We have a group of limb-fitting clinics that wants an above-knee prosthetic leg with an electronically controlled knee. They lease the leg to the wearer, do the fitting and bench repairs themselves, and pay for every breakdown, so they want to swap modules, not rebuild them. Plan on 2,500 a year. We start with the left leg: shoe size 42, knee centre 505 mm above the floor. The socket must follow a scan of each wearer's limb. Limbs shrink during the day, so the wearer should be able to take up 6 mm by hand without undressing.

It's for people up to 125 kg, tested to ISO 10328 level P6. The knee has to hold back 150 N m through the first 70 degrees of bend, for stairs and ramps, and fold to at least 120 degrees for kneeling and cars. If the battery or electronics die, it must not collapse. We want 120 hours of normal use per charge, charging overnight, and IP68. Ready to wear, with liner, sock and shoe, it should weigh 4.25 kg. Keep it under 95 mm wide from the knee down to the ankle so that trousers fit. The clinics already stock the usual modular hardware: 34 mm tube, and four-sided pyramids held by four M8 screws with 7 degrees of tilt each way. The socket plate takes M6 on a 36 mm square. They need 15 mm of height adjustment at fitting without new parts.

Aim for a build cost of about €5,500, before the clinic's hours. We can call on the usual medical-device supply chain: casting, forging, sheet work, welding, moulders for plastics and rubber, machining and grinding, printing, plating, electronics assembly, and the orthopaedic wholesalers.

## Design

**What the knee must do**

The hip can swing this leg; the knee only has to hold back. That matters, because a powered knee is ruled out by its battery. At 20 W average over four hours of walking it uses 80 Wh a day, or 400 Wh in 120 hours. That is about 2 kg of cells in a 4.25 kg leg. So I brake the knee and spend electricity only on setting the brake. A magnetic-fluid brake would also do this, but it goes free when its current stops, and the brief forbids a collapse. Oil through valves keeps its setting without power.

A rotary vane damper is tempting. One vane 42 mm wide, from 8 to 20 mm radius, gives 25 MPa × 42 × (20² − 8²)/2 = 176 N m at every angle. But its square edges leak, and a leaking knee sinks under a standing wearer. A piston has a round seal, which is a stock item. I take a single knee axis and a linear damper behind it.

The damper's upper pin sits 27 mm behind the axis and 7.5 mm above it, a crank of 28 mm. The lower pin is 165 mm below the knee. A 25 mm bore at 25 MPa pushes with 491 mm² × 25 = 12.3 kN. The lever is 25.8 mm on the straight knee and 18 mm at 70 degrees, so the brake can give 317 and 221 N m. The price is a lever that dies away: about 100 N m at 90 degrees and nothing at the dead centre, 104 degrees. A longer crank would help, but it pushes the damper back into the calf.

Relief poppets cap both chambers at 250 bar: 31 N of spring on a 1.25 mm seat. At that limit the 10 mm upper pin sees 12,300/(2 × 78) = 79 MPa in double shear, and the plain barrel 25 × 26/(2 × 3) = 108 MPa. Where the upper port breaks in it can be 2.5 times that, 270 MPa, which still needs a fatigue sum. The damper's push alone puts 6.1 kN on each needle bearing of the 12 mm knee shaft. That is about the static rating of an HK1210 and leaves nothing for a stumble, so the knee needs larger bearings.

**Oil, valves and a dead battery**

I mill barrel, valve block and lower lug from one 7075 billet, because a joint between barrel and block would need 250 bar seals. The bores are hard-anodised, and the valve bores are then honed to their plugs. The rod and its eye are one piece of 42CrMo4, ground and chromed. Over the 37 mm stroke the rod displaces 78.5 mm² × 37 = 2.9 cm³, which a gas-charged rubber bladder takes up.

Two rotary plugs meter bending and straightening separately, with a ball check valve beside each. They are 420 stainless, hardened and ground to 0.02 mm of play. Opposite ports balance the oil pressure, so a plug needs an estimated 0.03 N m at worst. A small bought gearmotor, limited to 0.45 A, gives 0.09. A keeper plate retains the plugs when the motors come off, so a motor change doesn't open the oil.

At the far stop of each plug only a 0.4 mm bleed hole is open. If supply or processor fails, a watchdog with its own capacitor drives the bending valve there and opens the straightening valve: stiff to bend, free to straighten. I leave out return springs, which the motors would fight all day. So a dead motor or a broken motor lead leaves its valve where it was, with only an alarm. That can drop the wearer, so each plug needs a cocked spring: when a valve doesn't follow, a latch with its own lead frees the plug from the motor and lets the spring turn it to its safe position. The motors don't fight a latched spring. Still to be worked out are a spring that turns a plug through up to 110 degrees against 0.03 N m, its latch, and room for both.

**Carrying the step**

P6's proof loads are 2,490 N at the heel and 2,260 N at the toe. At toe-off the force passes about 72 mm ahead of the knee, which presses it against its straight stop with 162 N m. At a 32 mm lever that is 5 kN on the stop block. Its two 6 mm dowels take it in four shear sections, about 45 MPa on average and 90 in the front dowel, because the force lands ahead of both. Polyurethane strips soften the contact first, and the same block stops the knee at 135 degrees. The dowels slide in, because press-fitted ones would have to be driven out for every damper change. A stock 60 mm dowel can be 0.75 mm longer than the 60 mm across the cheeks, so I have the ends ground to 59.9 mm at most. A steel plate with two M2.5 screws on each cheek keeps them in. The medial plate's screws are longer: they run through the cheek into the block and draw it against that cheek, because sliding dowels alone would leave it loose. The block stays clear of the other cheek, so the screws don't squeeze the fork.

The frame is the shin's backbone: a hollow 270 mm tall that holds the bearings, the damper and the electronics and narrows to the tube clamp. Milled from solid it starts as over 5 kg of billet. At 2,500 a year I have it investment-cast in A356 and aged to T6, with side walls of 3.5 to 4 mm and 2.5 mm front and back. Machining is kept to faces, seats, slots and threads. The clamp slit forks and ends in 6 mm holes in the thick part of the neck. I estimate 50 MPa there in a heavy wearer's step, and that needs a fatigue test. At the damper's relief pressure the side walls reach about 150, close to the casting's yield of some 180, so their life under repeated load must be worked out before any wall is thinned.

The rotor is sawn from an extruded 7075 profile; outline, bores, slot and top are then milled. The knee's pyramid and both receivers are Ti-6Al-4V. At the knee's pyramid, toe-off gives 154 N m fore and aft and 81 N m sideways. On a neck 14.1 mm square that makes 505 MPa at the corner, against a yield of about 830. 420 stainless at 34 HRC is about as strong and cheaper, but would add 0.2 kg. Aluminium adapters would be lighter still, but 7075 would be at its yield there.

The lower receiver also measures load. Its neck, 34 mm outside and 28 inside, carries strain gauges. I allow 310 N m there: 310,000/2,084 = 149 MPa. The foot is a bought glass-fibre spring unit rated for 125 kg, because 2,500 a year doesn't repay developing and proving leaf springs.

**The part that touches the wearer**

Each socket is different, so an injection mould for it can't pay. The outer frame and its side panel are printed in PA12 from the scan, with 4 mm walls and the lace tunnels built in. A soft LDPE inner socket is drawn over the wearer's cast. A titanium plate is bedded in the socket's end, and the M6 screws clamp it through metal sleeves, so no screw preload rests on nylon.

For volume, a set of buckles is an alternative, but it pulls unevenly. A bought ratchet dial with one lace draws the panel in by 12.5 mm in 4.5 turns. The pad meets the inner socket after 5.5 mm and presses the last 7 into it.

**Water, wires and the bench**

Water may run through the shin; each electrical item is sealed by itself. Main board and a 2 Ah cell lie in a moulded PBT-GF30 box with a radial O-ring. Both motors share a die-cast housing. The angle board is potted in its cap, facing a magnet in the shaft's end. Charging is by induction, so no contact is exposed. Damper leads part at one sealed connector, gauge leads at another. The thermistor's lead has a third, ahead of the damper's, so that the motors can be changed without it. All three are bought to IP68, because the usual IP67 types would miss the brief. They are stowed in the tube, where the third clears the wall by 1 mm.

A soft TPU shell covers the frame, held by four screws under a snap-on PC-ABS front face. Both are moulded.

Assembly runs: bearings, electronics box and charging coil into the frame; lid closed; damper lowered in from above and pinned; stop block, rotor and shaft; pyramid and side caps; socket; shell; tube; foot. For a brake repair the clinic takes off socket, tube and shell, takes out rotor, stop block and lower pin, parts one connector, and lifts out the damper as a filled module. If only a motor has failed, parting the thermistor's connector and undoing two screws then frees both motors, with their mount, housing, leads and half of the damper connector. The electronics box lies in front of the damper and opens toward it, so a new cell also means taking the damper out. I drew it so for a slim shin. A hatch in the frame's front wall would avoid it but weaken the frame, so I ask the clinics whether they accept it.

**Against the brief**

- 150 N m through 70 degrees: met by the brake, 221 N m at the weakest angle; the larger bearings and the fatigue sum for the frame walls behind it are still to come. Support fades beyond 80 degrees, so the last part of sitting down is weakly braked.
- Fold to 120 degrees: met, 135.
- Width under 95 mm: met, about 85.
- Height adjustment of 15 mm: met. The tube goes 30 to 60 mm into its clamp, and 40 at least for wearers over 60 kg, which leaves 20. At the 505 mm knee height it is 41 mm in, so for them nearly all of that shortens the leg.
- Modular interfaces, shoe size and knee height: met. Drawn are the 34 mm tube, M8 pyramids that clear their receivers at 7 degrees, M6 on 36 mm, size 42 and 505 mm.
- Socket from a scan: not shown. The model's socket follows ten fixed outlines and can't read a scan yet; outlines taken from each wearer's scan must replace them.
- Take-up of 6 mm by hand: to be tested. The panel has 7 mm of travel for it, but the lace must bend the inner socket that far, and the dial must turn through trouser cloth.
- 4.25 kg: missed. I estimate 4.5; with steel adapters it would be 4.7. The 0.25 too much is about half the frame's weight, so it must come out of frame, shell and socket together. How thin their walls can be under the P6 load has to be worked out.
- 120 hours: to be tested with a new cell, missed with an aged one. 2,000 mAh/14 mA estimated average is 143 hours. Aged to 80%, the cell gives only 114, so it must be larger or the draw lower. Overnight charging takes about eight hours at 0.27 A, also to be tested.
- No collapse: to be tested for a dead battery or processor, where the knee should sink slowly, at an estimated 50 degrees a second under 100 N m; missed for a dead motor or broken motor lead. Beyond dead centre the safe state slows straightening, not bending.
- ISO 10328 P6: to be tested. My sums stop at the proof loads; those for the ultimate load and three million cycles must come before the test.
- IP68: to be tested. The three in-line connectors are rated for it; the other seals have yet to show it. Water also reaches the open steel needle bearings, which need seals or stainless steel.
- Module repair: met for the damper as a unit and for the motors as a pair. One motor can't be swapped alone, because no connector can pass the lead holes of their housing. For the cell this is open until the clinics answer, since the damper has to come out first. The M3 threads under the motor mount engage only 4.5 mm, so I'll check them on the first article.
- €5,500: not costed. The cast frame, moulded covers, bought foot and stock gearmotors serve it; the titanium adapters and IP68 connectors work against it.

**A stuck valve can still drop the wearer**

The model that follows has none of these yet: the latched springs, the larger knee bearings, and the lighter frame, shell and socket. The springs hold up its release. The bearings, frame and socket carry the P6 load, so they must be in before that test.

design.py (build123d, millimetres) builds the pieces and their assembly, and ends with product, the parts list, where each made piece names the folder of its shop programs. Its other words: bodies: what moves as one, the first standing still; joins: how the copies of a body hold; joints: a tree, each at 0 in the pose drawn; holds_by: the pair that keeps a setting, or hand, or load; stops: copies that meet at the end of a range; loops: pins that close a linkage; couples: gears, screws, belts and cables; springs: their two ends; cables: drawn only; order: each copy with the way it comes from, and how far; show: about six seconds of the product at work; stands: false if it is held, hung or bolted down; bends: pressed aside as the other moves; in_place: wound, tied or threaded where it sits; carries: the load of its use; yearly: how many are made in a year; spec: the ratings, loads, sizes and flows of such a product; drives: what moves each axis. Part 1 of 4:

FILE: design.py
"""Left above-knee prosthesis: laced suction socket, hydraulic microprocessor knee in a shin shell, sensor tube, leaf-spring foot."""
import math
from bisect import bisect
from collections import namedtuple
from functools import cache
from itertools import accumulate

from build123d import *


# A hole from its mouth inward. thread: depth of full thread; sink: countersink's diameter; fit: reamed; flat: flat floor; point: the drill's cone.
Bore = namedtuple("Bore", "at along d depth thread pitch sink fit flat point", defaults=(0, 0, 0, False, False, False))
PITCH = {1.6: 0.35, 2.5: 0.45, 3: 0.5, 4: 0.7, 5: 0.8, 6: 1, 8: 1.25}
UP, DOWN, AHEAD, SIDES = (0, 0, 1), (0, 0, -1), (0, 1, 0), (1, -1)
BASED, HUNG = (Align.CENTER, Align.CENTER, Align.MIN), (Align.CENTER, Align.CENTER, Align.MAX)


def sin(degrees):
    return math.sin(math.radians(degrees))


def cos(degrees):
    return math.cos(math.radians(degrees))


def tan(degrees):
    return math.tan(math.radians(degrees))


# ---- Skeleton: +y is forward, +x medial; the knee's pieces are measured from the knee axis
KNEE_HEIGHT = 505
STANCE_FLEXION, FLEXION = 7, 135
TOE_OUT = 7
SOCKET_MOUNT = 46  # knee axis to the socket's underside
ADAPTER_AT = (-4, -11)  # where the bench alignment puts the adapter under the socket's end
CRANK = (-27, 7.5)  # upper damper pivot on the straight knee: 28 from the axis, dead centre at 104 degrees
PIVOT = (-5, -165)  # lower damper pivot

# ---- Socket. Rows: height, half width, back, front, fullness behind and in front, widest line. Places on it: degrees from medial toward the front, height
# Its back is flattened, for sitting and for the fully bent knee
SOCKET_ROWS = ((0, 40, -41, 39, 3.2, 2, 0), (5, 48, -43.5, 51, 2.6, 2, 2), (12, 55, -45, 57, 2.2, 2, 3), (22, 58, -47, 60, 2.2, 2, 3), (30, 58.7, -48, 60.7, 2.2, 2, 2.5), (100, 61, -55, 62, 2.25, 2, 1),
               (150, 64, -60, 63, 2.1, 2, 0), (200, 70, -66, 64, 2, 2, -2), (250, 79, -75, 69, 2, 2, -3), (325, 88, -84, 79, 2, 2, -3))
SOCKET_WALL, INNER_WALL, LINER_WALL, NEST = 4, 3.5, 3, 0.35
SOCKET_FLOOR, SOCKET_CORNER = 4.5, 30  # heights of the anchor, and where the round end runs out
LINER_PLAY, LINER_RINGS, LINER_RING_W, LINER_SQUEEZE = 0.2, (230, 238), 4, 1  # the sealing rings lie in the closed band between window and brim
LINER_AT = SOCKET_WALL + NEST + INNER_WALL + LINER_PLAY
BRIM = ((-100, 300), (-50, 290), (0, 270), (50, 260), (100, 258))  # x and height: high at the hip, low at the groin
INNER_RISE, LINER_RISE = 10, 18  # above the frame's brim
OVAL_AT, OVAL_SIZE = (80, 66), (52, 83)
WINDOW_ANGLE = -1
WINDOW = ((35, 112, 11), (34, 220, 12), (-32, 169, 13), (-32, 78, 11))  # corners: toward the front, height, radius
PANEL_EDGE = ((28, 119, 14), (27.5, 212, 12), (-29, 168, 12), (-29, 85, 11))
PANEL_OUT, PANEL_TRAVEL, PAD_LIP = 14, 12.5, 0.5
PAD_T, PAD_CROWN, PAD_DRAFT, PAD_AT = 9, 30, 3.5, 55  # the pad is 6 at its edges: its face has a radius so much larger than the socket's
LACE_D, TUNNEL_D, TUNNEL_DEPTH, RIDGE_H, RIDGE_W = 2, 3.2, 0.9, 2.3, 5.5
DIAL_AT, DIAL_DIP = (164, 200), 7
LACE_UPPER = ((22, 190), (29, 195), (44, 204), (69, 208), (104, 208), (134, 206), (157, 204))
LACE_LOWER = ((24, 134), (33, 137), (49, 141), (69, 141), (102, 134), (129, 142), (152, 166), (161, 192))
LACE_RETURN = ((-23, 154), (-33, 149), (-45, 139), (-51, 121), (-46, 103), (-35, 97), (-25, 97))
LACE_PANEL = (((33, 195), (15, 181), (-6, 165), (-34, 149)), ((37, 139), (16, 125), (-10, 109), (-37, 96)))
VALVE_AT, VALVE_DIP = (131, 24), 18
VALVE_SUNK, VALVE_FLAT = 5, 10  # under the skin: the seat of its ring, and the floor of the recess for its flange

# ---- Shin shell, one moulding from the ankle to the knee's dome. Rows: height, half width, back, front, fullness behind and in front
SHELL_ROWS = ((-302, 22, -25, 24, 2, 2), (-258, 29, -36, 33, 2.1, 2), (-195, 37, -54, 41, 2.3, 2), (-150, 40, -66, 45.5, 2.3, 2), (-95, 41, -68, 49.5, 2.3, 2.05),
              (-60, 41.5, -66, 53, 2.5, 2.15), (-25, 42, -62, 58, 2.8, 2.35), (5, 42, -58, 58, 2.8, 2.3), (18, 42, -57, 57, 2.8, 2.3), (25, 41, -55, 54, 2.8, 2.3),
              (30, 39, -50, 48, 2.8, 2.3), (34, 35, -42, 39, 2.8, 2.4), (37, 29, -34, 28, 2.8, 2.5))
SHIN_ROWS = SHELL_ROWS[:8]  # below the dome
SHELL_WALL, DOME_WALL, DRAFT = 3.7, 2.5, 1
DOME_INSIDE = ((-60, 39.2, -62, 49.3, 2.5, 2), (-25, 39.7, -57, 54, 2.8, 2.5), (5, 39.8, -53, 54, 2.8, 2.5), (17, 39.5, -52, 53.5, 2.8, 2.35), (23, 38.5, -51, 51.5, 2.8, 2.3),
               (28, 36.5, -48, 46, 2.8, 2.3), (31.5, 33, -41, 38, 2.8, 2.4), (34.5, 27, -33, 27, 2.8, 2.5))
DOME_BROW, DOME_FACET = ((0, 57, 19), (0, 0.55, 0.83)), ((42, 0, 27), (0.6, 0.31, 0.74))  # a point and the normal of the bevels that crease the dome's front and sides
DOME_MOUTH = (24.5, 31, 12)  # half width, front, radius: the receiver swings here, and leans when it is aligned
SHELL_RIM = ((24, 44, 0), (-3, 24, 20), (-12, 9, 16), (-11.5, -3, 12), (-4.5, -20, 4), (-24, -65, 80), (-68, -162, 0))  # edge of the open back: y, z, radius
FACE_EDGE = ((80, -40, 0), (41, -41, 8), (16, -86, 100), (-12.5, -148, 50), (-3, -208, 200), (6, -314, 0))
FACE_T, FACE_BED, FACE_PROUD, FACE_SEAM = 2, 2.1, 0.4, 0.5
LEDGE_DEPTH, LEDGE_H, LEDGE_END, LEDGE_PLAY = 0.8, 1.5, 19, 0.1  # the face's rebated foot stands on a ledge each side of the shell
CREST = ((68, 45), (58.5, -18), (51, -58), (47, -98), (44, -140), (38.5, -200), (31, -260), (21.5, -309))  # the flat down the shin's front
SHELL_WINDOW = ((80, -76, 0), (27, -78, 8), (19, -145, 100), (20, -225, 8), (80, -225, 0))  # under the front face

# ---- Foot shell, sock and sneaker, toes along +y. Rows: y, half width, sole, top, fullness below and above, height of the widest line, swing toward the big toe
INSOLE = 24
FOOT_ROWS = ((-67, 8, 32, 48, 3, 3, 40, 0), (-63, 19, 26, 64, 4, 2.4, 38, 0), (-52, 28, 21, 94, 5, 2.5, 38, 0), (-25, 33, 20, 108, 6, 3, 40, 0), (20, 34, 20, 98, 6, 3.4, 40, 0),
             (60, 36, 20, 76, 6, 2.9, 38, 0), (100, 41, 20, 59, 6, 2.4, 36, 1), (135, 43, 20, 52, 6, 2.4, 35, 2), (165, 39, 20, 47, 6, 2.5, 34, 3),
             (185, 28, 21, 43, 5, 2.6, 33, 5), (193, 12, 28, 39, 3, 2.5, 33, 9))
FOOT_WALL, FOOT_RIM, TOE_CLEFTS = 2.8, 76, (16, 3, -8, -18)
SHOE_ROWS = ((-73, 8, 0, 52, 3, 2.6, 36, 0), (-69, 21, 0, 70, 3, 2.4, 35, 0), (-56, 33, 0, 106, 3, 2.4, 33, 0), (-25, 39, 0, 134, 3, 2.6, 30, 0), (12, 39.5, 0, 132, 3, 3, 30, 0),
             (30, 40, 0, 103, 3, 3.2, 30, 0), (60, 42, 0, 83, 3, 3, 30, 0), (100, 46.5, 0, 67, 3, 2.6, 30, 1), (135, 49, 0, 58, 3, 2.6, 30, 2.5), (168, 44.5, 0, 53, 3, 2.7, 30, 4.5),
             (195, 30, 0, 47, 3, 2.7, 30, 8), (207, 10, 0, 37, 3, 2.5, 30, 12))
SHOE_WALL = 3
# The sole's edge: x, y, flare at the ground. Its tiers: height, share of the flare, bulge. From the side: the tread, the top of the outsole, the top of the midsole
SOLE_EDGE = ((0, -81, 7), (30, -68, 13), (43, -42, 10), (43, -12, 3), (42, 16, -1), (43, 40, 5), (45, 62, -2), (50, 92, 1), (54, 130, 1), (52, 168, 0), (40, 199, -1), (13, 212, -2),
             (-20, 201, -1), (-41, 172, 0), (-50, 130, 1), (-47, 85, 1), (-43.5, 40, 0), (-43, -10, 3), (-42, -42, 9), (-30, -68, 11))
SOLE_TIERS = ((-1, 1, -0.5), (5, 1, 0), (11, 0.6, -0.5), (15, 0.1, -2), (20, 0.05, 0.5), (26, 0, 0), (38, 0, -1.5))
TREAD = ((-100, 9, 0), (-55, 0, 80), (135, 0, 200), (225, 18, 0))
OUTSOLE_TOP = ((-100, 15, 0), (-32, 15, 30), (8, 4, 20), (22, 4, 8), (32, 12, 8), (50, 12, 8), (62, 6, 10), (135, 6, 200), (225, 23, 0))
MIDSOLE_TOP = ((-100, 27, 0), (-45, 27, 60), (0, 35, 60), (55, 27, 60), (160, 27, 100), (225, 33, 0))
COLLAR_LINE, COLLAR_PAD = ((30, 88), (18, 96), (2, 90), (-16, 81), (-36, 82), (-51, 88), (-59, 92)), 11  # the padded edge dips under the ankle: y, z
HEEL_COUNTER = ((-90, 20), (-42, 20), (-14, 58, 30), (16, 66, 30), (34, 80), (34, 140), (-90, 140))
EYESTAY, THROAT = ((30, 20, 0), (29, 74, 12), (17, 85, 4)), ((17, 18, 0), (11, 52, 40), (9, 80, 6))  # one half, from above
TONGUE_W, TONGUE_ENDS, TONGUE_T, TONGUE_PAD = 48, (28.5, 88), 2, 7
EYELETS, EYELET_SPAN, SHOE_LACE_W, BOW_AT, BOW_LEAN = (39, 54, 68, 81, 93, 104), 28, 5.5, (-3, 38, 101), -20
STAY_HOLES, STAY_HOLE = ((22, 41), (20, 59), (19, 77)), (5, 2.5)
THROAT_BAND, OVERLAY_T = ((22, 109, 3), (22, 96, 0), (30, 96, 0), (29, 118, 8)), 1.5
TOE_GUARD, SIDE_PANEL = ((146, 20), (215, 20), (215, 42), (160, 44, 6)), ((84, 20), (134, 20), (146, 43, 4), (104, 47, 10))  # sewn-on overlays, from the side: y, z, radius
HEEL_LOOP = (-70, 86)
SOCK_ROWS = ((FOOT_RIM + 0.1, 32.3, -60, 46, 2.5, 4.6), (84, 27.5, -55, 34, 2.6, 3.5), (96, 26.5, -52, 24.8, 2.4, 3.7), (107, 27, -50, 24.5, 2.3, 2.5), (118, 27, -45, 26, 2.1, 2.1),
             (130, 24.5, -37, 26, 2, 2), (138, 21.5, -26, 22.5, 2, 2), (144, 18.9, -19, 18.9, 2, 2), (147, 18.6, -18.6, 18.6, 2, 2), (152, 18.6, -18.6, 18.6, 2, 2))  # the elastic hem grips the tube
SOCK_FOLDS = ((106, 8, 110, 3), (118, 6, 10, 3.5), (126, 9, 170, 3), (133, 4, 40, 3), (139, 2, 250, 2))  # it has slid down in slanting folds: height, slant, high side, depth
SOCK_WALL, SOCK_FOLD_W = 1.9, 3.6


def square(span):
    return [(a * span / 2, b * span / 2) for a, b in ((1, 1), (-1, 1), (-1, -1), (1, -1))]


def flexed(spot, angle):
    """Where a point (y, z) of the rotor lies when the knee is bent by that angle."""
    return spot[0] * cos(angle) - spot[1] * sin(angle), spot[0] * sin(angle) + spot[1] * cos(angle)


SINK = 2.24  # head of an ISO 10642 screw, in diameters
PLATED = 0.05  # rod and pins are ground this far under size: 0.02 for their hard chrome, the rest is play

# ---- Air valve and lace dial: z points out of the socket, 0 on its skin
# The cap holds the one-way flap. It screws out by its overhanging lip, which lets air in to take the leg off.
GASKET_T, GASKET_GAP, SPRING_SEAT = 1, 0.8, 1.5
SEAT_UNDER, SEAT_TOP, SEAT_FLOOR, SEAT_TAP_END = -VALVE_FLAT - NEST - INNER_WALL - GASKET_GAP, 2, -11, -8
SEAT_FLANGE_D, SEAT_FLANGE_T, SEAT_THREAD, BUTTON_THREAD, BUTTON_NOSE, BUTTON_TIP, AIR_WAY = 24, 1.5, 18, 14, -6.5, -9.8, 5
SEAT_FLATS, SEAT_FLATS_END = 16.5, -VALVE_FLAT - 1  # two flats key the seat in the socket's frame
VALVE_RECESS = SEAT_FLANGE_T + GASKET_GAP
RING_D, RING_TOP, RING_SHOULDER = 35, 1.5, 2.5
BUTTON_D, BUTTON_NECK_D, BUTTON_COVE, BUTTON_LIP, BUTTON_TOP, VENT_D = 32, 23, 2, (5.5, 8), 9.5, 2.5
RING_HOLES = [Bore((s * 13, 0, RING_TOP), DOWN, 3.1, 4, flat=True) for s in SIDES]  # for a pin spanner, 2 N m
FLAP_D, FLAP_T, FLAP_AT, FLAP_ROOM_D, FLAP_ROOM_TOP, FLAP_SEAT_D, FLAP_SEAT_L = 7.5, 1.5, -6.8, 8.3, -1, 9, 4
DIAL_D, DIAL_BOSS_H, DIAL_SUNK, DIAL_BASE_TOP, DIAL_TOP, SPOOL_D = 32, 2.5, 2.7, 4, 13, 14

# ---- Pyramid joints of the usual modular system, which lean 7 degrees each way; from the underside of the pyramid's flange
FLANGE_W, FLANGE_T, FLANGE_R, FLANGE_HOLES, PILOT_D, PILOT_H = 45, 5, 6.5, 32, 10, 1.5
FLANGE_REACH = (FLANGE_W / 2 - FLANGE_R) * math.sqrt(2) + FLANGE_R + 0.3
DOME_R, DOME_D, DOME_FOOT = 25, 34, 6
POST_D, PYRAMID_NECK, PYRAMID_FOOT, PYRAMID_TOP, UNDERCUT, ROOT_R = 21, 13.1, 11.4, 21, 14, 2.3  # 150 N m is 320 MPa in the neck
RECEIVER_D, RECEIVER_FLATS, RECEIVER_BORE, RECEIVER_FOOT, SET_SCREW_AT, SET_SCREW_L = 44, 36.5, 28, 7.2, 17.5, 14
FOUR_HOLE, PLATE_W, PLATE_T, PLATE_R = 36, 51, 5.5, 7.5  # four-hole socket plate: M6 on a square of 36
ANCHOR_SIZE, ANCHOR_R, ANCHOR_T, ANCHOR_FILLET, SLEEVE_D = (60, 52), 16, 6.35, 2, 12  # the screws clamp plate, sleeves and anchor, and not the nylon
DOME_CENTRE = DOME_FOOT - math.sqrt(DOME_R ** 2 - DOME_D ** 2 / 4)
SET_SCREW_TIP = PYRAMID_NECK / 2 + (SET_SCREW_AT - PYRAMID_FOOT) * tan(UNDERCUT)
SET_SCREWS = [Axis((SET_SCREW_TIP * cos(a), SET_SCREW_TIP * sin(a), SET_SCREW_AT), (cos(a) * cos(UNDERCUT), sin(a) * cos(UNDERCUT), -sin(UNDERCUT))) for a in (0, 90, 180, 270)]
SET_SCREW_TAPS = [Bore(tuple(s.position + s.direction * 16), tuple(-s.direction), 8, 13, 13) for s in SET_SCREWS]
FLANGE_SINKS = [Bore((x, y, FLANGE_T), DOWN, 5.5, FLANGE_T, sink=SINK * 5) for x, y in square(FLANGE_HOLES)]
ANCHOR_TAPS = [Bore((x, y, ANCHOR_T), DOWN, 6, ANCHOR_T, ANCHOR_T) for x, y in square(FOUR_HOLE)]

# ---- Rotor, shaft and stops
ROTOR_W, ROTOR_TOP, HUB_R, NOSE, NOSE_FILLET = 42, 17, 12, 34, 6
EAR_R = ROTOR_TOP - CRANK[1]
SHAFT_D, SHAFT_END, SHAFT_FLAT, SHAFT_FLAT_L, UPPER_PIN_D, UPPER_PIN_NECK, PIN_GROOVE_AT = 12, 33, 5.2, 7, 10, 9, 14
SHAFT_DIMPLE, CONE_TIP = 4.4, 1.5  # the set screw's cone draws the shaft to its place, which keeps the magnet 0.75 from the angle chip
EYE_W, EYE_R, EYE_SLOT_END = 13, 9.5, -9
THRUST_D, THRUST_T = 22, 2.5
NEEDLE_BEARING_BORE, NEEDLE_BEARING_OD, NEEDLE_BEARING_L, NEEDLE_BEARING_NEEDLE, NEEDLE_BEARING_N, NEEDLE_BEARING_WALL = SHAFT_D, 16, 10, 1.5, 22, 0.5
CUP_D, CUP_H, MAGNET_D, MAGNET_H = 8, 4.5, 6, 2.5
# One block ends both ways. The nose squeezes its bumpers by 0.5 and meets its lip 0.9 degrees past straight; the ears meet its slanted back at full flexion.
STOP_PINS, STOP_PIN_D, STOP_PIN_L, STOP_FOOT = ((24, -8.5), (28, -17)), 6, 60, -23
STOP_PIN_PLAY = 0.03  # the dowels slide; their ends are ground to 59.9 at most, so that the plates lie flat
PIN_PLATE_W, PIN_PLATE_T, PIN_PLATE_SCREWS = 9, 2, ((23, -14.17), (29, -11.33))  # a plate on each cheek keeps the dowels in; the medial one's screws draw the block against that cheek
BUMPER_SIZE, BUMPER_AT, BUMPER_PROUD, BUMPER_PLAY = (20, 12, 3), 24.5, 0.5, 0.6
RECEIVER_TOP = SOCKET_MOUNT - ROTOR_TOP
FORK = ROTOR_W / 2 + THRUST_T + 0.15  # 0.3 of end play
CRANK_RISE = math.degrees(math.atan2(CRANK[1], -CRANK[0]))
DEAD_CENTRE = round(CRANK_RISE + math.degrees(math.atan2(-PIVOT[1], -PIVOT[0])))
EAR_RISE = CRANK_RISE + math.degrees(math.asin((HUB_R - EAR_R) / math.hypot(*CRANK)))  # of the ears' underside
STOP_SLANT = FLEXION - EAR_RISE - 90
STOP_BORES = [Bore((FORK, *at), (-1, 0, 0), STOP_PIN_D + STOP_PIN_PLAY, FORK + ROTOR_W / 2, sink=STOP_PIN_D + 0.8, fit=True) for at in STOP_PINS]
STOP_TAPS = [Bore((FORK, *at), (-1, 0, 0), 2.5, 10, 8.5) for at in PIN_PLATE_SCREWS]
PLATE_SINKS = [Bore((x, y, RECEIVER_TOP - PLATE_T), UP, 6.6, PLATE_T, sink=SINK * 6) for x, y in square(FOUR_HOLE)]
ROTOR_BORES = [Bore((ROTOR_W / 2, *at), (-1, 0, 0), d, ROTOR_W, sink=d + 0.8, fit=True) for at, d in (((0, 0), SHAFT_D), (CRANK, UPPER_PIN_D))]
ROTOR_TOP_HOLES = [Bore((0, 0, ROTOR_TOP), DOWN, PILOT_D + 0.1, PILOT_H + 0.5, flat=True), Bore((0, 0, ROTOR_TOP), DOWN, 6, 13, 13),
                   *[Bore((x, y, ROTOR_TOP), DOWN, 5, 14.5, 12.5) for x, y in square(FLANGE_HOLES)]]
EAR_TAP = Bore((PIN_GROOVE_AT, CRANK[0] - EAR_R, CRANK[1]), AHEAD, 4, 8, 8)

# ---- Knee frame
# A step (1400 N, 135 N m at the neck) is about 50 MPa at the slit's ends; the damper at its relief pressure is about 150 MPa in the side walls.
FRAME_ROWS = ((-255, 22, -22, 22, 2, 2), (-232, 23.5, -24, 23, 2.2, 2), (-216, 24.5, -29.5, 25, 2.6, 2.4), (-199, 26, -44, 29.5, 3.7, 3.1), (-178, 26.5, -52, 33.4, 4.4, 4.3),
              (-150, 26.5, -56, 35.8, 5.2, 4.7), (-100, 27, -56, 40.1, 5.2, 4.7), (-55, 27, -56, 44.05, 5.2, 4.7), (-15, 27, -56, 47.5, 6, 4.8), (19, 27, -56, 48, 6, 4.8))
FRAME_INSIDE = ((-213, 16, -16, 16, 2, 2), (-208, 19, -28, 21, 2.8, 2.4), (-198, 22, -41, 26, 4.4, 3.3), (-178, 23, -49.5, 30.9, 5, 5), (-150, 23, -53.5, 33.3, 6, 5.4),
                (-100, 23, -53.5, 37.6, 6, 5.4), (-55, 23, -53.5, 41.55, 6, 5.4), (-15, 23, -53.5, 45, 6, 5.4), (20, 23, -53.5, 45.5, 6, 5.4))  # a funnel leads into the tube's seat without a step
FRAME_RIM = ((-12, 25, 0), (-12, -14, 20), (-6, -36, 30), (-6, -62, 30), (-24, -100, 60), (-41, -140, 60), (-44, -172, 6), (-70, -175, 0))  # waisted for the bent socket's plate
FRAME_BROW = Plane((0, 26, 16.5), x_dir=(1, 0, 0), z_dir=(0, sin(30), cos(30)))  # slopes down under the shell's dome
FRAME_ROOM, FRAME_TOP, FRAME_FOOT, TUBE_SEAT_TOP = FRAME_INSIDE[-1][1], 16.5, -253, -207
CHEEK, CHEEK_X = ((0, 19), (22, 19), (33, -6, 8), (34, -24, 6), (20, -24, 4), (16, -16), (0, -16)), 30
BEARING_BOSS_D, BEARING_BOSS_X, BEARING_BOSS_AHEAD = 34, 34.5, 4.5  # the boss and its cap stand ahead of the axis, inside the shell's cheek
FORK_FRONT, FORK_FLOOR = NOSE + 1.5, STOP_FOOT - 0.5
BOSS_D, PIVOT_BOSS_D, PIVOT_BOSS_X, LOWER_PIN_D, PIVOT_CAP_D, PIVOT_CAP_T, SPACER_D, SPACER_SPIGOT = 9, 28, 29.5, 14, 19, 3, 19, 3
PIVOT_BUSH_D, PIVOT_BUSH_L, PIVOT_FLANGE_D, PIVOT_FLANGE_T = 18, 6.4, 22, 1
PIVOT_CAP_X = PIVOT_BOSS_X + PIVOT_FLANGE_T
LOWER_PIN_END = PIVOT_CAP_X - 0.1  # short of the caps, so that they clamp it to the bushes' flanges
SHELL_SEATS, SHELL_PAD = ((32, 11, -128), (30, 4, -195)), 2.6
BARBS, BARB_L, BARB_W, BARB_H, BARB_PLAY = ((-1, -167), (9, -240)), 3, 19, 1.2, 0.2  # their top front corners: y, z
CHARGER_WINDOW, CLAMP_WINDOW, VENT_AT = ((-40, -202), 35, 52, 17, 22), 10, (4, 0)
TUBE_D, TUBE_WALL, TUBE_L, NECK_D, NECK_TOP, SLIT_W, SLIT_TOP = 34, 2, 160, 40, -235, 2.4, -229
TUBE_BORE, TUBE_PLAY = 29, 0.04  # as drawn; its outside is turned, and the sensor's seat is bored
TUBE_MOUTH = Bore((0, 0, TUBE_L), DOWN, TUBE_BORE, 1, sink=TUBE_BORE + 2)  # chamfered for the leads
SLIT_ARMS, SLIT_ARM_W = [(s * 6, -223) for s in SIDES], 4.8  # the slit forks at its top, which frees both jaws; it ends in the neck's thick wall
SLIT_ENDS = [Bore((x, -30, z), AHEAD, 6, 17) for x, z in SLIT_ARMS]
TICKS, TICK_PITCH, TICK_FIRST, TICK_W, TICK_DEPTH = 7, 5, 30, 1.2, 0.15  # the tube goes 30 to 60 into its clamp; for wearers over 60 kg it is cut to go in 40 at least, past the slit's ends
COLLAR_D, COLLAR_H, COLLAR_LUG, COLLAR_BACK, CLAMP_SCREW_Y = 47, 16, 10, -31, -26
COLLAR_AT = NECK_TOP - COLLAR_H
SIDE_CAP_T, SIDE_CAP_WALL, SIDE_CAP_SCREWS, TAIL_L, TAIL_R, POST_HOLE = 3.8, 1.7, [(0, s * 11) for s in SIDES], 24, 8, 4.6
BOARD_STANDOFF, POTTING_SKIN = 1, 0.8  # the angle board is potted in its cap, with its plug and the end of its cable
ANGLE_CHIP, ANGLE_CAPACITORS = (6.4, 5.4), ((-1.7, 3.9), (-1.7, 5.7))
CHARGER_D, CHARGER_SPAN, CHARGER_T, CHARGER_EAR, CHARGER_DISH, COIL_D, COIL_T = 32, 38, 4.5, 4.5, (23, 0.4), 26, 2
COIL_BORE, COIL_LEAD_AT, HOLD_MAGNET_D = 14.5, (0, 8), 12  # a magnet in the coil's middle holds the charger in its dish with about 4 N
CHARGER_RING, CHARGER_DOT = (26, 0.8), 3  # a groove round the dish (diameter, width) and a dimple in it
CHARGER_PLANE = Plane((0, -45.5, -199), x_dir=(1, 0, 0), z_dir=(0, -cos(26), -sin(26)))
CARRIER_PLANE, CARRIER_FEET = Plane((0, 33.9, -100), x_dir=(1, 0, 0), z_dir=(0, -cos(5), sin(5))), 3.65
LEAD_AT, ANGLE_LEAD_AT = 17.6, 30  # height of the leads over the carrier's plane, and where the angle board's comes in
SIDE_PLANES = [Plane((s * BEARING_BOSS_X, BEARING_BOSS_AHEAD, 0), x_dir=(0, s, 0), z_dir=(s, 0, 0)) for s in SIDES]
CARRIER_SCREWS, GROMMET_D = (-82, -50), 8
CHARGER_TAPS = [Bore(tuple(CHARGER_PLANE.from_local_coords((0, s * CHARGER_SPAN / 2))), tuple(-CHARGER_PLANE.z_dir), 3, 11, 8) for s in SIDES]
COIL_WAY = Bore(tuple(CHARGER_PLANE.from_local_coords(COIL_LEAD_AT)), tuple(-CHARGER_PLANE.z_dir), GROMMET_D, 8)
SENSOR_WAY = Bore(tuple(CARRIER_PLANE.from_local_coords((27, ANGLE_LEAD_AT, LEAD_AT))), (-1, 0, 0), GROMMET_D, 7)
FRAME_SIDE_HOLES = {s: [Bore((s * BEARING_BOSS_X, 0, 0), (-s, 0, 0), NEEDLE_BEARING_OD - 0.03, 14, sink=NEEDLE_BEARING_OD + 1, fit=True),
                        *[Bore((s * CHEEK_X, *at), (-s, 0, 0), STOP_PIN_D + STOP_PIN_PLAY, 13, fit=True) for at in STOP_PINS],
                        *[Bore((s * CHEEK_X, *at), (-s, 0, 0), *((2.7, 7) if s > 0 else (2.5, 7, 7))) for at in PIN_PLATE_SCREWS],
                        Bore((s * PIVOT_BOSS_X, *PIVOT), (-s, 0, 0), PIVOT_BUSH_D, 9, sink=PIVOT_BUSH_D + 0.8, fit=True),
                        *[Bore(tuple(plane.from_local_coords(at)), (-s, 0, 0), 2.5, 8, 6) for at in SIDE_CAP_SCREWS],
                        *[Bore((s * x, y, z), (-s, 0, 0), 3, 14, 11.5) for x, y, z in SHELL_SEATS]] for s, plane in zip(SIDES, SIDE_PLANES)}
COLLAR_HOLES = [Bore((-COLLAR_LUG, CLAMP_SCREW_Y, COLLAR_H / 2), (1, 0, 0), 5.5, COLLAR_LUG), Bore((COLLAR_LUG, CLAMP_SCREW_Y, COLLAR_H / 2), (-1, 0, 0), 5, COLLAR_LUG, COLLAR_LUG)]
COLLAR_SEATS = [Bore((side * (COLLAR_LUG + 5), CLAMP_SCREW_Y, COLLAR_H / 2), (-side, 0, 0), 9, 5, flat=True) for side in (-1, 1)]
LOWER_PIN_TAPS = [Bore((0, 0, s * LOWER_PIN_END), (0, 0, -s), 4, 11, 8.5) for s in SIDES]

# ---- Damper: from the lower pivot, z toward the upper one
# Flexion: lower chamber, medial valve, reservoir, lateral check ball, riser, upper chamber.
# Extension: upper chamber, riser, lateral valve, reservoir, medial check ball, lower chamber.
# Each chamber has a relief valve that opens at 250 bar: 12.3 kN pushing the rod, 10.3 kN pulling it. On the crank's falling lever this brakes
# 340 N m at 20 degrees, 270 at 60, 220 at 70, 165 at 80, 100 at 90 and 60 at 95. Past dead centre, where the wearer sits or kneels, the controller swaps the two valves.
# The bladder's 6.3 cm3 take the rod's 2.9 and 1.6 of hot oil. A thermistor in the block corrects the valves for viscosity, warns at 70 C and stiffens the knee at 85 C.
# The damper is filled under vacuum through the two rear caps, with the rod where the straight knee has it. Then a needle charges the bladder with 2 bar of nitrogen:
# 2.2 bar absolute are left at -10 C with 0.4 cm3 lost, and refilling a chamber in the fastest swing takes 1.1.
RELIEF_BAR = 250
BARREL_D, BARREL_TOP, BORE_D, BORE_FLOOR, BORE_FIT, LUG_R, LUG_W, LUG_ROOT, LUG_FILLET = 32, 107, 25, 14, 28, 11, 30, 10, 4.8
RELIEF_D, RELIEF_FLOOR = 26, 85.5  # the piston's seal passes the upper port untouched
BLOCK_W, BLOCK_BACK, BLOCK_FRONT, BLOCK_FOOT, BLOCK_TOP = 38, -44, -13, LUG_ROOT, 55
VALVE_X, VALVE_Y, UPPER_PORT_D, UPPER_PORT_Z = 11, -30, 4, 88
PORT_Z, PORT_D, FEED_Z, FEED_D, POCKET_DEPTH = 24.9, 3, 21, 3, 8.5  # the feed leads round the plug to a pocket behind it, so that equal ports press on both its sides
FILL_Z = (PORT_Z + FEED_Z) / 2
PORT_REACH = {1: 30, -1: 20}  # port and feed run on into the lower chamber on the medial side, into the riser on the lateral
RISER_ANGLE, RISER_R, RISER_D, RIB_R, RIB_W, RIB_TOP = 235, 18.8, 4.5, 26.5, 9, 97
CHECK_Y, CHECK_Z, CHECK_SEAT, CHECK_WAY, CHECK_BALL, CHECK_THREAD = -20.3, 22, 3.5, 4, 5, 8
TANK_Z, TANK_THREAD, TANK_DEPTH, TANK_SPIGOT, BLADDER_D, BLADDER_L, BLADDER_WALL = 41, 22, 36, 9, 19.5, 30, 0.8
CAP_REACH, CAP_HEAD, CAP_RIM_W, CAP_SLOT, CAP_SLOT_DEPTH, EXPANDER_D, EXPANDER_L = 5.5, 2.5, 3, 1.6, 1, 5, 5.5
RING_CORD, RING_PLAY, RING_SEAT = 1.5, 0.5, 1.1  # a port's O-ring is laid in its recess, which centres it, and the cap's thread passes clear through it
GAS_TAP, NEEDLE_WAY, GAS_SCREW_L = Bore((0, 0, CAP_HEAD), DOWN, 5, 9.4, 7.5, flat=True), Bore((0, 0, CAP_HEAD), DOWN, 1.3, CAP_HEAD + TANK_SPIGOT), 5
PELLET_D, PELLET_L, PELLET_SQUEEZE = 4.2, 4, 0.7  # a hollow screw squeezes the rubber pellet, which closes behind the needle
GLAND_THREAD, GLAND_HEAD, GLAND_FLATS, GLAND_L, GLAND_RING, GUIDE_D, GUIDE_L, SEAL_D, SEAL_TOP, WIPER_D, WIPER_H = 28, 3.5, 30, 16.5, -13.5, 19, 8.5, 18, -2, 14, 2.5
# Rod and eye are one piece. Spanners on the eye and on the piston's boss draw the rod's tip onto the floor of a blind hole with 15 N m; 12.3 kN is 215 MPa there.
PISTON_H, PISTON_BOSS_D, PISTON_BOSS_H, PISTON_FLATS, PISTON_PILOT = 12, 17, 8.5, 14, 5
PISTON_TAP = Bore((0, 0, PISTON_H), DOWN, 10, 16, 14.5, 1, flat=True)
ROD_D, ROD_L, ROD_TIP_D, ROD_RUN_OUT, ROD_LEAD, ROD_NECK_D, ROD_NECK_L, ROD_FILLET = 10, 103, 8.6, 1.5, 1.5, 10.3, 14, 3
ROD_THREAD = (3 - ROD_L, 11 - ROD_L)
POPPET_WAY, POPPET_ROOM_D, POPPET_STEM, POPPET_L, POPPET_GUIDE_L, RELIEF_SPRING_L = 1.25, 4.5, 2.2, 8, 2.5, 11.5
POPPET_ROOMS = [Bore((0, BLOCK_BACK, 27), AHEAD, POPPET_ROOM_D, 26.5, flat=True), Bore((BLOCK_W / 2, -17, 32), (-1, 0, 0), POPPET_ROOM_D, 25, flat=True)]  # of the lower and the upper chamber
PLUG_D, PLUG_PLAY, PLUG_L, PLUG_FOOT, PLUG_HEAD_D, PLUG_HEAD_H, PLUG_RING = 8, 0.02, 19.5, 0.3, 12, 4.5, 6
PLUG_DRAIN, PLUG_FEED = (7.2, 7.8, 0.7), (5.2, FEED_Z - BLOCK_FOOT, 2)  # grooves: root, height, width; the drain keeps the pressure off the stem seal
NOTCH_W, NOTCH_DISC, NOTCH_THROW, NOTCH_WAY, NOTCH_SECTOR = 0.4, 12, 0.8, -146, -80  # a notch trails each port: its floor is the plug's circle, set off by the throw
# A plug is shut at 90 degrees. At its far stop a bleed hole is open: the safe state, in which the knee yields at 50 degrees a second under 100 N m.
VALVE_SHUT, VALVE_TURN, BLEED_D, BLEED_WAY = 90, 110, 0.4, -125
HOME_PIN_D, HOME_PIN_L, HOME_PIN_R = 1.5, 8, 5.2  # a flat on the plug meets a pin at both ends of its turn, where the encoder is zeroed
# A dog on the motor's flatted shaft turns the plug by a slot and floats 0.4 each way, so that only the bore centres the plug. Its hub takes the plug's thrust.
DOG_D, DOG_T, DOG_NOSE_D, DOG_ARM, DOG_FLOAT, DOG_PLAY = 5.6, 3, 3.2, 4, 0.4, 0.04
MOUNT_W, MOUNT_ENDS, MOUNT_T, MOUNT_WEB, MOUNT_SCREWS = BLOCK_W, (-13, 8), 4, 1.7, (3.5, -9.5)
DOWELS, DOWEL_D, DOWEL_L, DOWEL_SUNK = [(s * 15.5, -10) for s in SIDES], 2, 8, 4
KEEPER_T, KEEPER_SCREW = 1.52, -3  # a plate keeps the plugs in when the motors are off
# Both motors stand in one housing, each behind an O-ring on the mount. Block, keeper and mount are joined with anaerobic flange sealant.
MOTOR_CUP_WALL, MOTOR_CUP_PLAY, MOTOR_CUP_DEPTH, MOTOR_FLANGE, MOTOR_LEAD_AT, MOTOR_RIB = 1.3, 0.8, 28, (40, 23, 2), -24.5, (7, 9.5)
MOTOR_RING_CORD, MOTOR_RING_AT, MOTOR_RING_SEAT = 1, 1.3, (2, 0.75)  # from the motor's side: the ring's middle, and its recess with its depth
LEAD_D, LEAD_SEAL_D, LEAD_SEAL_L = 2, 3.2, 3
THERMISTOR_D, THERMISTOR_HOLE = 2.9, Bore((13, -15, BLOCK_FOOT), UP, 3, 6, flat=True)
MOTOR_W, MOTOR_H, MOTOR_GEARS, MOTOR_CAN, MOTOR_L, MOTOR_SCREWS, MOTOR_SHAFT, MOTOR_FLAT, MOTOR_SHAFT_L = 12, 10, 9, 15, 32, 9, 3, 1, 10
MOTOR_LEAD_HOLES = [Bore((s * VALVE_X, MOTOR_RIB[1] - 0.35, MOTOR_LEAD_AT), (0, -1, 0), LEAD_SEAL_D, 4.5) for s in SIDES]
RISER = (RISER_R * cos(RISER_ANGLE), RISER_R * sin(RISER_ANGLE))
HOME_PIN = flexed((0, HOME_PIN_R), VALVE_TURN / 2)
HOME_FLAT = HOME_PIN[1] - HOME_PIN_D / 2
HOME_PIN_HOLES = [Bore((s * VALVE_X + HOME_PIN[0], HOME_PIN[1], 0), DOWN, HOME_PIN_D + 0.05, MOUNT_T) for s in SIDES]
UPPER_PIVOT = flexed(CRANK, STANCE_FLEXION)
PIN_SPAN = math.dist(UPPER_PIVOT, PIVOT)
DAMPER_LEAN = math.degrees(math.atan2(PIVOT[0] - UPPER_PIVOT[0], UPPER_PIVOT[1] - PIVOT[1]))
FOLDED_LEAN = math.degrees(math.atan2(PIVOT[0] - flexed(CRANK, FLEXION)[0], flexed(CRANK, FLEXION)[1] - PIVOT[1]))
PISTON_AT = PIN_SPAN - ROD_L + PISTON_TAP.depth - PISTON_H
BALL_AT = CHECK_SEAT + math.sqrt(CHECK_BALL ** 2 - CHECK_WAY ** 2) / 2
OIL_WAYS = [Bore((*RISER, RIB_TOP), DOWN, RISER_D, 50), Bore((*RISER, BLOCK_FOOT), UP, RISER_D, 39), Bore((0, CHECK_Y, BLOCK_FOOT), UP, RISER_D, 30, point=True),
            Bore((RIB_R * cos(RISER_ANGLE), RIB_R * sin(RISER_ANGLE), UPPER_PORT_Z), (-cos(RISER_ANGLE), -sin(RISER_ANGLE), 0), UPPER_PORT_D, 16)]
POPPET_SEATS = [Bore(tuple(Vector(room.at) + Vector(room.along) * room.depth), room.along, POPPET_WAY, 6) for room in POPPET_ROOMS]
EXPANDER_SEATS = [*[room._replace(d=EXPANDER_D, depth=room.depth - POPPET_L - RELIEF_SPRING_L) for room in POPPET_ROOMS],
                  *[way._replace(d=EXPANDER_D, depth=EXPANDER_L, flat=True, point=False) for way in OIL_WAYS]]
FILL_TAPS = [Bore((s * VALVE_X, BLOCK_BACK, FILL_Z), AHEAD, CHECK_THREAD, POCKET_DEPTH, 6.5, 1, flat=True) for s in SIDES]
BLOCK_TAPS = [Bore((-BLOCK_W / 2, VALVE_Y, TANK_Z), (1, 0, 0), TANK_THREAD, TANK_DEPTH, 7, 1, flat=True),
              *[Bore((s * BLOCK_W / 2, CHECK_Y, CHECK_Z), (-s, 0, 0), CHECK_THREAD, BLOCK_W / 2 - CHECK_SEAT, 10, 1, flat=True) for s in SIDES]]
FILL_RECESSES, BLOCK_RECESSES = ([Bore(tap.at, tap.along, d, RING_SEAT, sink=d + 0.4, flat=True) for tap in taps for d in [tap.d + RING_PLAY + 2 * RING_CORD]] for taps in (FILL_TAPS, BLOCK_TAPS))
BLOCK_BACK_HOLES = [*FILL_TAPS, *[Bore((s * VALVE_X, BLOCK_BACK + POCKET_DEPTH, z), AHEAD, d, PORT_REACH[s], point=True) for z, d in ((PORT_Z, PORT_D), (FEED_Z, FEED_D)) for s in SIDES]]
GLAND_TAP = Bore((0, 0, BARREL_TOP), DOWN, GLAND_THREAD, 10, 8, 1, flat=True)
BARREL_BORES = [Bore(GLAND_TAP.at, DOWN, BORE_D - 0.5, BARREL_TOP - BORE_FLOOR, flat=True),
                *[Bore((0, 0, top), DOWN, d, top - floor, sink=d + 0.8) for d, top, floor in ((BORE_D, RELIEF_FLOOR, BORE_FIT), (RELIEF_D, BARREL_TOP - GLAND_TAP.depth, RELIEF_FLOOR))]]
VALVE_BORES = [Bore((s * VALVE_X, VALVE_Y, BLOCK_FOOT), UP, PLUG_D, 24, fit=True) for s in SIDES]
STEM_LEAD_IN = [(PLUG_D / 2 + (0.8 - z) * tan(20), BLOCK_FOOT + PLUG_HEAD_H + 0.1 + z) for z in (0, 0.8)]  # a cone of 20 degrees leads each stem seal into its bore (ISO 3601-2)
DOWEL_SEATS = [Bore((x, VALVE_Y + y, BLOCK_FOOT), UP, DOWEL_D - 0.02, DOWEL_SUNK + 0.5, fit=True) for x, y in DOWELS]
BLOCK_FOOT_HOLES = [*[Bore(bore.at, UP, PLUG_HEAD_D + 0.3, PLUG_HEAD_H + 0.1, flat=True) for bore in VALVE_BORES], *DOWEL_SEATS,
                    *[Bore((0, VALVE_Y + y, BLOCK_FOOT), UP, 3, 7.5, 6) for y in (*MOUNT_SCREWS, KEEPER_SCREW)], THERMISTOR_HOLE]
BLOCK_SIDE_HOLES = [*BLOCK_TAPS, Bore((CHECK_SEAT, CHECK_Y, CHECK_Z), (-1, 0, 0), CHECK_WAY, 2 * CHECK_SEAT),
                    Bore((LUG_W / 2, 0, 0), (-1, 0, 0), LOWER_PIN_D + 2, LUG_W, sink=LOWER_PIN_D + 2.8, fit=True)]
PLUG_OUTLETS = [Bore((0, 0, PLUG_L), DOWN, 4.2, 6.2, point=True), Bore((0, 0, PLUG_L), DOWN, 1.5, PLUG_L - PLUG_DRAIN[1] + 0.6, point=True)]
DOG_POCKET, SHAFT_POCKET = Bore((0, 0, 0), UP, DOG_D + 2 * DOG_FLOAT, DOG_T + DOG_PLAY, flat=True), Bore((0, 0, 0), UP, MOTOR_SHAFT + 2 * DOG_FLOAT, 5, point=True)
PLUG_PORTS = [Bore((0, PLUG_D / 2, PLUG_DRAIN[1]), (0, -1, 0), 1, PLUG_D / 2), Bore((-PLUG_D / 2, 0, PORT_Z - BLOCK_FOOT), (1, 0, 0), PORT_D, PLUG_D),
              Bore((*flexed((PLUG_D / 2, 0), BLEED_WAY), PORT_Z - BLOCK_FOOT), (*flexed((-1, 0), BLEED_WAY), 0), BLEED_D, 2)]
EYE_BORE = Bore((EYE_W / 2, 0, 0), (-1, 0, 0), UPPER_PIN_D + 2, EYE_W, sink=UPPER_PIN_D + 2.6, fit=True)
MOUNT_HOLES = [*[Bore((s * VALVE_X, 0, 0), DOWN, 4.03, MOUNT_T, fit=True) for s in SIDES], *[Bore((0, y, 0), DOWN, 3.4, MOUNT_T) for y in MOUNT_SCREWS],
               Bore((0, KEEPER_SCREW, 0), DOWN, 6, MOUNT_T), *HOME_PIN_HOLES, *[Bore((*at, 0), DOWN, DOWEL_D + 0.03, MOUNT_T, sink=DOWEL_D + 0.6, fit=True) for at in DOWELS],
               *[Bore((s * VALVE_X + k * MOTOR_SCREWS / 2, 0, 0), DOWN, d, depth, flat=d > 2) for d, depth in ((1.8, MOUNT_T), (3.3, MOUNT_T - MOUNT_WEB)) for s in SIDES for k in SIDES]]
KEEPER_HOLES = [Bore((x, y, KEEPER_T), DOWN, d, KEEPER_T) for x, y, d in (
    *[(s * VALVE_X, 0, 3.6) for s in SIDES], *[(0, y, 3.4) for y in (*MOUNT_SCREWS, KEEPER_SCREW)], *[(*at[:2], DOWEL_D + 0.1) for at in (*DOWELS, *[hole.at for hole in HOME_PIN_HOLES])])]

# ---- Coil springs
Spring = namedtuple("Spring", "wire outer active_coils free_length fitted_length")
EXTENSION_SPRING = Spring(1.7, 23.5, 8, 86, round(PISTON_AT - BORE_FLOOR, 2))  # 26 N on the straight knee, 64 N at dead centre; the gas adds 16 to 35
CHECK_SPRING = Spring(0.3, 4.5, 8, 9.5, 8.43)  # opens at 0.1 bar
RELIEF_SPRING = Spring(0.8, 4.2, 9, 14.1, RELIEF_SPRING_L)  # 31 N: opens at 250 bar
FLAP_SPRING = Spring(0.3, 5, 6, 6.7, round(FLAP_ROOM_TOP + SPRING_SEAT - FLAP_AT - FLAP_T, 2))  # opens at 5 kPa

# ---- Electronics, on the carrier's plane: y up the shin, z to the rear
# Carrier and lid close round board and cell on a radial O-ring. Each lead leaves by a silicone seal in the lid, and both screws have sealing washers.
CARRIER_W, CARRIER_ENDS, CARRIER_R, CARRIER_T, CARRIER_WALL, CARRIER_RIM, CARRIER_EDGE, CARRIER_DRAFT = 39.4, (-70.5, 68), 5, 1.5, 2.2, 15, 3, 0.6
LID_TOP, LID_T, LID_WELL_D, LID_POST_H, LID_SKIRT, LID_WASHER = 20.5, 1.2, 4.8, 3, (2.35, 3.45, 3), (2.2, 4.5, 0.5)  # the skirt's outside and inside from the edge, and its height
LID_RING_CORD, LID_GLAND, LID_LEAD_IN, BARREL_PLAY = 1.5, (1.2, 2.9), 0.9, 0.8  # the gland's wall from the edge, and its depth: the ring is squeezed by 23%
LID_SLOPE = Plane((0, 46, LID_TOP), x_dir=(1, 0, 0), z_dir=(0, sin(9), cos(9)))
SOUND_PORT, SOUND_PORT_D, MEMBRANE_D, MEMBRANE_T = LID_SLOPE.location * Pos(-11.5, 5.5, -LID_T), 3, 6, 0.3  # by the beeper; it also lets the box breathe
BOARD_W, BOARD_L, BOARD_T, BOARD_AT, BOARD_SCREWS, ANGLE_BOARD_T = 34, 72, 1.2, (0, 29, 3), (-32.5, 29.5), 1
CELL_SIZE, CELL_FOOT = (34, 52, 10), -66.5
CELL_FENCE, CELL_PLAY = (9, 1.3, 5), 0.5
RESERVE_SIZE, RESERVE_AT, RESERVE_TAB = (14, 21, 3.5), (0, 34, -0.7), (3, 9)
VIBRATOR_D, VIBRATOR_H, VIBRATOR_AT = 8, 3, (6.5, 21)
PLUG_H, LATCH_PLUG_H = 6, 7.3
# Board plugs: pins, x, y. Each latches, and no two have the same size.
PLUGS = {"cell": (3, -13.6, -31), "coil": (2, 13.6, -31.5), "extension": (7, -13.6, -20), "flexion": (8, 13.6, -20.5), "tube": (6, -13.6, -7), "angle": (4, 13.6, 12)}
LEAD_LANES = {"extension": -13.7, "tube": -9.4, "coil": 9.4, "flexion": 13.7}
LEAD_HOLES = [*[Bore((x, CARRIER_ENDS[0], LEAD_AT), AHEAD, LEAD_SEAL_D, 4.2) for x in LEAD_LANES.values()], Bore((CARRIER_W / 2, ANGLE_LEAD_AT, LEAD_AT), (-1, 0, 0), LEAD_SEAL_D, 4.2)]
DAMPER_PLUG_D, DAMPER_PLUG_AT = 10, (0, 7, -288)  # the damper's in-line connector hangs below the frame, where it is mated; the tube slides over it
THERMISTOR_PLUG_AT = (9, -3, -288)  # the thermistor's own connector hangs beside it

# ---- Load sensor, from the foot's pyramid
# A step's 170 N m is 82 MPa in its neck, the proof load's 310 N m is 150.
GAUGE_NECK, NECK_FILLET, SENSOR_SHOULDER, SENSOR_TOP, SPIGOT_BORE, GAUGE_T = (24, 37), 4, 41, 81, 26, 1.3
CONNECTOR_D, CONNECTOR_L, CONNECTOR_AT, LEAD_COIL_R = 8, 30, 74, 11.5  # it is mated below the shell, and then stowed in the tube with both coiled leads
TUBE_SEAT_L = SENSOR_TOP - SENSOR_SHOULDER + 1

# ---- Foot: a bought unit of size 26 for 125 kg, with the modular pyramid
# The keel is clamped behind the ankle and tapers to the ball. Under 1230 N the ball gives 25 (350 MPa in the laminate) and the heel 13.
SOLE_LEAF_T, KEEL_T, KEEL_TIP_T, LEAF_W, KEEL_W, SOLE_LEAF_R, KEEL_R = 4.5, 8, 4, 46, 50, 100, 70
LEAF_BED = INSOLE + FOOT_WALL
KEEL_HIGH, KEEL_LOW = 66, LEAF_BED + SOLE_LEAF_T
SOLE_LEAF = tuple((y, LEAF_BED + rise, SOLE_LEAF_T) for y, rise in ((-57, 0), (-10, 0), (38, 5), (86, 0), (180, 0)))  # y, z of the underside, thickness

KEEL = ((-46, KEEL_HIGH, KEEL_T), (25, KEEL_HIGH, KEEL_T), (115, KEEL_LOW, KEEL_TIP_T), (148, KEEL_LOW, KEEL_TIP_T))
SOLE_LEAF_PLAN = ((LEAF_W / 2, SOLE_LEAF[0][0], 20), (LEAF_W / 2, 100, 20), (31, 135, 40), (22, SOLE_LEAF[-1][0], 12), (2.5, SOLE_LEAF[-1][0], 4), (2.5, 151, 2.4))
LEAF_PLAY = 0.3
HEEL_CATCH = ((-70, INSOLE), (-46, INSOLE), (-46, KEEL_LOW), (-53, KEEL_LOW), (-53, KEEL_LOW + 3), (-70, KEEL_LOW + 20))  # its lip ramps over the leaf's heel: y, z
KEEL_PLAN = ((KEEL_W / 2, KEEL[0][0], 18), (KEEL_W / 2, KEEL[-1][0], 8))
HEEL_WEDGE, HEEL_W = ((-45, KEEL_LOW), (-18, KEEL_LOW), (-8, KEEL_HIGH), (-40, KEEL_HIGH)), 36
ADAPTER_H, ADAPTER_W, KEEL_ROOT = 18, 36, -18
ADAPTER_SIDE = ((-42, 0, 0), (KEEL_ROOT, 0, 30), (18, 9, 4), (18, ADAPTER_H + FLANGE_T, 0), (-18, ADAPTER_H + FLANGE_T, 0), (-42, 9, 3))


# ---------------------------------------------------------------- Shapes that several pieces use
@cache
def smooth(rows, step):
    """Rows at even steps, on curves that pass through the given ones and never overshoot them."""
    steps = [math.hypot(b[0] - a[0], max(abs(v - u) for u, v in zip(a[1:4], b[1:4]))) for a, b in zip(rows, rows[1:])]
    rates = [[(v - u) / h for u, v in zip(a, b)] for a, b, h in zip(rows, rows[1:], steps)]
    slopes = [rates[0], *([2 * p * q / (p + q) if p * q > 0 else 0 for p, q in zip(a, b)] for a, b in zip(rates, rates[1:])), rates[-1]]
    run, out = [0, *accumulate(steps)], []
    count = max(round(run[-1] / step), 4)
    for i in range(count + 1):
        k = min(bisect(run, s := i * run[-1] / count), len(steps)) - 1
        t, h = (s - run[k]) / steps[k], steps[k]
        out.append(tuple((1 + 2 * t) * (1 - t) ** 2 * a + t * (1 - t) ** 2 * h * p + t * t * (3 - 2 * t) * b + t * t * (t - 1) * h * q
                         for a, b, p, q in zip(rows[k], rows[k + 1], slopes[k], slopes[k + 1])))
    return out


def row_at(rows, z):
    fine = smooth(rows, 0.5)
    k = min(max(bisect(fine, (z,)), 1), len(fine) - 1)
    t = (z - fine[k - 1][0]) / (fine[k][0] - fine[k - 1][0])
    return tuple(a + (b - a) * t for a, b in zip(fine[k - 1], fine[k]))


def on_row(row, angle):
    """The point of a row's outline at that angle from +x. Fullness 2 is an ellipse, 6 nearly square."""
    z, half, back, front = row[:4]
    ahead = sin(angle) > 0
    n = row[4 + ahead] if len(row) > 4 else 2
    mid = row[6] if len(row) > 6 else (back + front) / 2
    r = (abs(cos(angle)) ** n + abs(sin(angle)) ** n) ** (-1 / n)
    swing = row[7] if len(row) > 7 else 0
    return Vector(swing + half * r * cos(angle), mid + (front - mid if ahead else mid - back) * r * sin(angle), z)


def flank(rows, y, z):
    """How far from the middle the side of a lofted body lies at y, z."""
    return min((on_row(row_at(rows, z), a / 2) for a in range(-180, 181)), key=lambda p: abs(p.Y - y)).X


def ring(points):
    return Wire([Edge.make_spline(points, periodic=True, parameters=list(range(len(points) + 1)))])


@cache
def skin(rows, step=12, points=32, lying=False):
    """A smooth solid through the rows, along z, or along y if it is lying."""
    sections = [[on_row(row, 270 + 360 * k / points) for k in range(points)] for row in smooth(rows, step)]
    return Solid.make_loft([ring([Vector(p.X, p.Z, p.Y) for p in s] if lying else s) for s in sections])


def inset(rows, wall, ends=(-1, 1)):
    """The rows of the room behind a wall; ends shifts the first and the last along the body."""
    out = []
    for k, row in enumerate(rows):
        a, b = rows[max(k - 1, 0)], rows[min(k + 1, len(rows) - 1)]
        thick = [wall * min(math.hypot(1, (b[i] - a[i]) / (b[0] - a[0])), 1.6) for i in (1, 2, 3)]
        shift = ends[0] if k == 0 else ends[1] if k == len(rows) - 1 else 0
        out.append((row[0] + shift, row[1] - thick[0], row[2] + thick[1], row[3] - thick[2], *row[4:]))
    return tuple(out)


def outline(corners, plane=Plane.XY, grow=0):
    """A polygon whose corners (u, v, radius) are rounded."""
    if sum(a[0] * b[1] - a[1] * b[0] for a, b in zip(corners, (*corners[1:], corners[0]))) < 0:
        corners = corners[::-1]
    with BuildSketch(plane) as sketch:
        Polygon(*[c[:2] for c in corners], align=None)
        for u, v, *radius in corners:
            if any(radius):
                fillet(sketch.vertices().sort_by_distance((u, v, 0))[0], radius[0])
        if grow:
            offset(amount=grow)
    return sketch.sketch


def behind(edge):
    """All that lies behind an edge of the side view, which runs from the top down."""
    return outline((*edge, (-120, edge[-1][1]), (-120, edge[0][1])), Plane.YZ)


def mirrored(half, grow=0):
    """An outline from the corners (x, y, radius) of one half."""
    return outline([*half, *[(-x, y, r) for x, y, r in half[::-1]]], grow=grow)


def half_section(profile):
    """The section of a turned piece, from its corners (radius, z)."""
    return outline(profile, Plane.XZ)


def belt(a, ra, b, rb, plane=Plane.XY):
    """Two circles and the straight flanks between them."""
    way = math.degrees(math.atan2(b[1] - a[1], b[0] - a[0]))
    turn = math.degrees(math.acos((ra - rb) / math.dist(a, b)))
    spot = lambda c, r, angle: (c[0] + r * cos(angle), c[1] + r * sin(angle))
    with BuildSketch(plane) as sketch:
        with BuildLine():
            ThreePointArc(spot(a, ra, way + turn), spot(a, ra, way + 180), spot(a, ra, way - turn))
            Line(spot(a, ra, way - turn), spot(b, rb, way - turn))
            ThreePointArc(spot(b, rb, way - turn), spot(b, rb, way), spot(b, rb, way + turn))
            Line(spot(b, rb, way + turn), spot(a, ra, way + turn))
        make_face()
    return sketch.sketch


def pitch_of(hole):
    return hole.pitch or PITCH[hole.d]


def drill(*holes):
    """Cuts the holes in the piece that is being built."""
    for hole in holes:
        with Locations(Plane(hole.at, z_dir=hole.along)):
            if hole.thread < hole.depth:
                Cylinder((hole.d - pitch_of(hole) if hole.thread else hole.d) / 2, hole.depth, align=BASED, mode=Mode.SUBTRACT)
            if hole.thread:
                Cylinder(hole.d / 2, hole.thread, align=BASED, mode=Mode.SUBTRACT)
            if hole.point:
                with Locations((0, 0, hole.depth)):
                    Cone(hole.d / 2, 0, hole.d / 2 * tan(20), align=BASED, mode=Mode.SUBTRACT)
            if hole.sink:
                end = hole.d / (2 if hole.flat else 4)
                Cone(hole.sink / 2, end, hole.sink / 2 - end, align=BASED, mode=Mode.SUBTRACT)


def facing(at, way, x=None):
    """The place of a copy whose z points that way."""
    return Plane(at, x_dir=x, z_dir=way).location


def on_socket(angle, height, out=0):
    return on_row(row_at(SOCKET_ROWS, height), angle) + Vector(cos(angle), sin(angle), 0) * out


def socket_plane(angle, height=None, dip=0):
    """A plane that looks out of the socket: on its skin at that height, or through its axis."""
    return Plane((0, 0, 0) if height is None else on_socket(angle, height), x_dir=(-sin(angle), cos(angle), 0),
                 z_dir=(cos(angle) * cos(dip), sin(angle) * cos(dip), -sin(dip)))


def lace_way(places, step=9):
    return [on_socket(angle, height, -TUNNEL_DEPTH) for angle, height in smooth(places, step)]


VALVE_PLANE, DIAL_PLANE, WINDOW_PLANE = socket_plane(*VALVE_AT, VALVE_DIP), socket_plane(*DIAL_AT, DIAL_DIP), socket_plane(WINDOW_ANGLE)
VALVE_HOLE = Bore(tuple(VALVE_PLANE.offset(2).origin), tuple(-VALVE_PLANE.z_dir), SEAT_THREAD + 0.5, 16)
CARRIER_SINKS = [Bore((0, row_at(FRAME_ROWS, z)[3] - 0.25, z), tuple(CARRIER_PLANE.z_dir), 3.4, 5, sink=SINK * 3) for z in CARRIER_SCREWS]
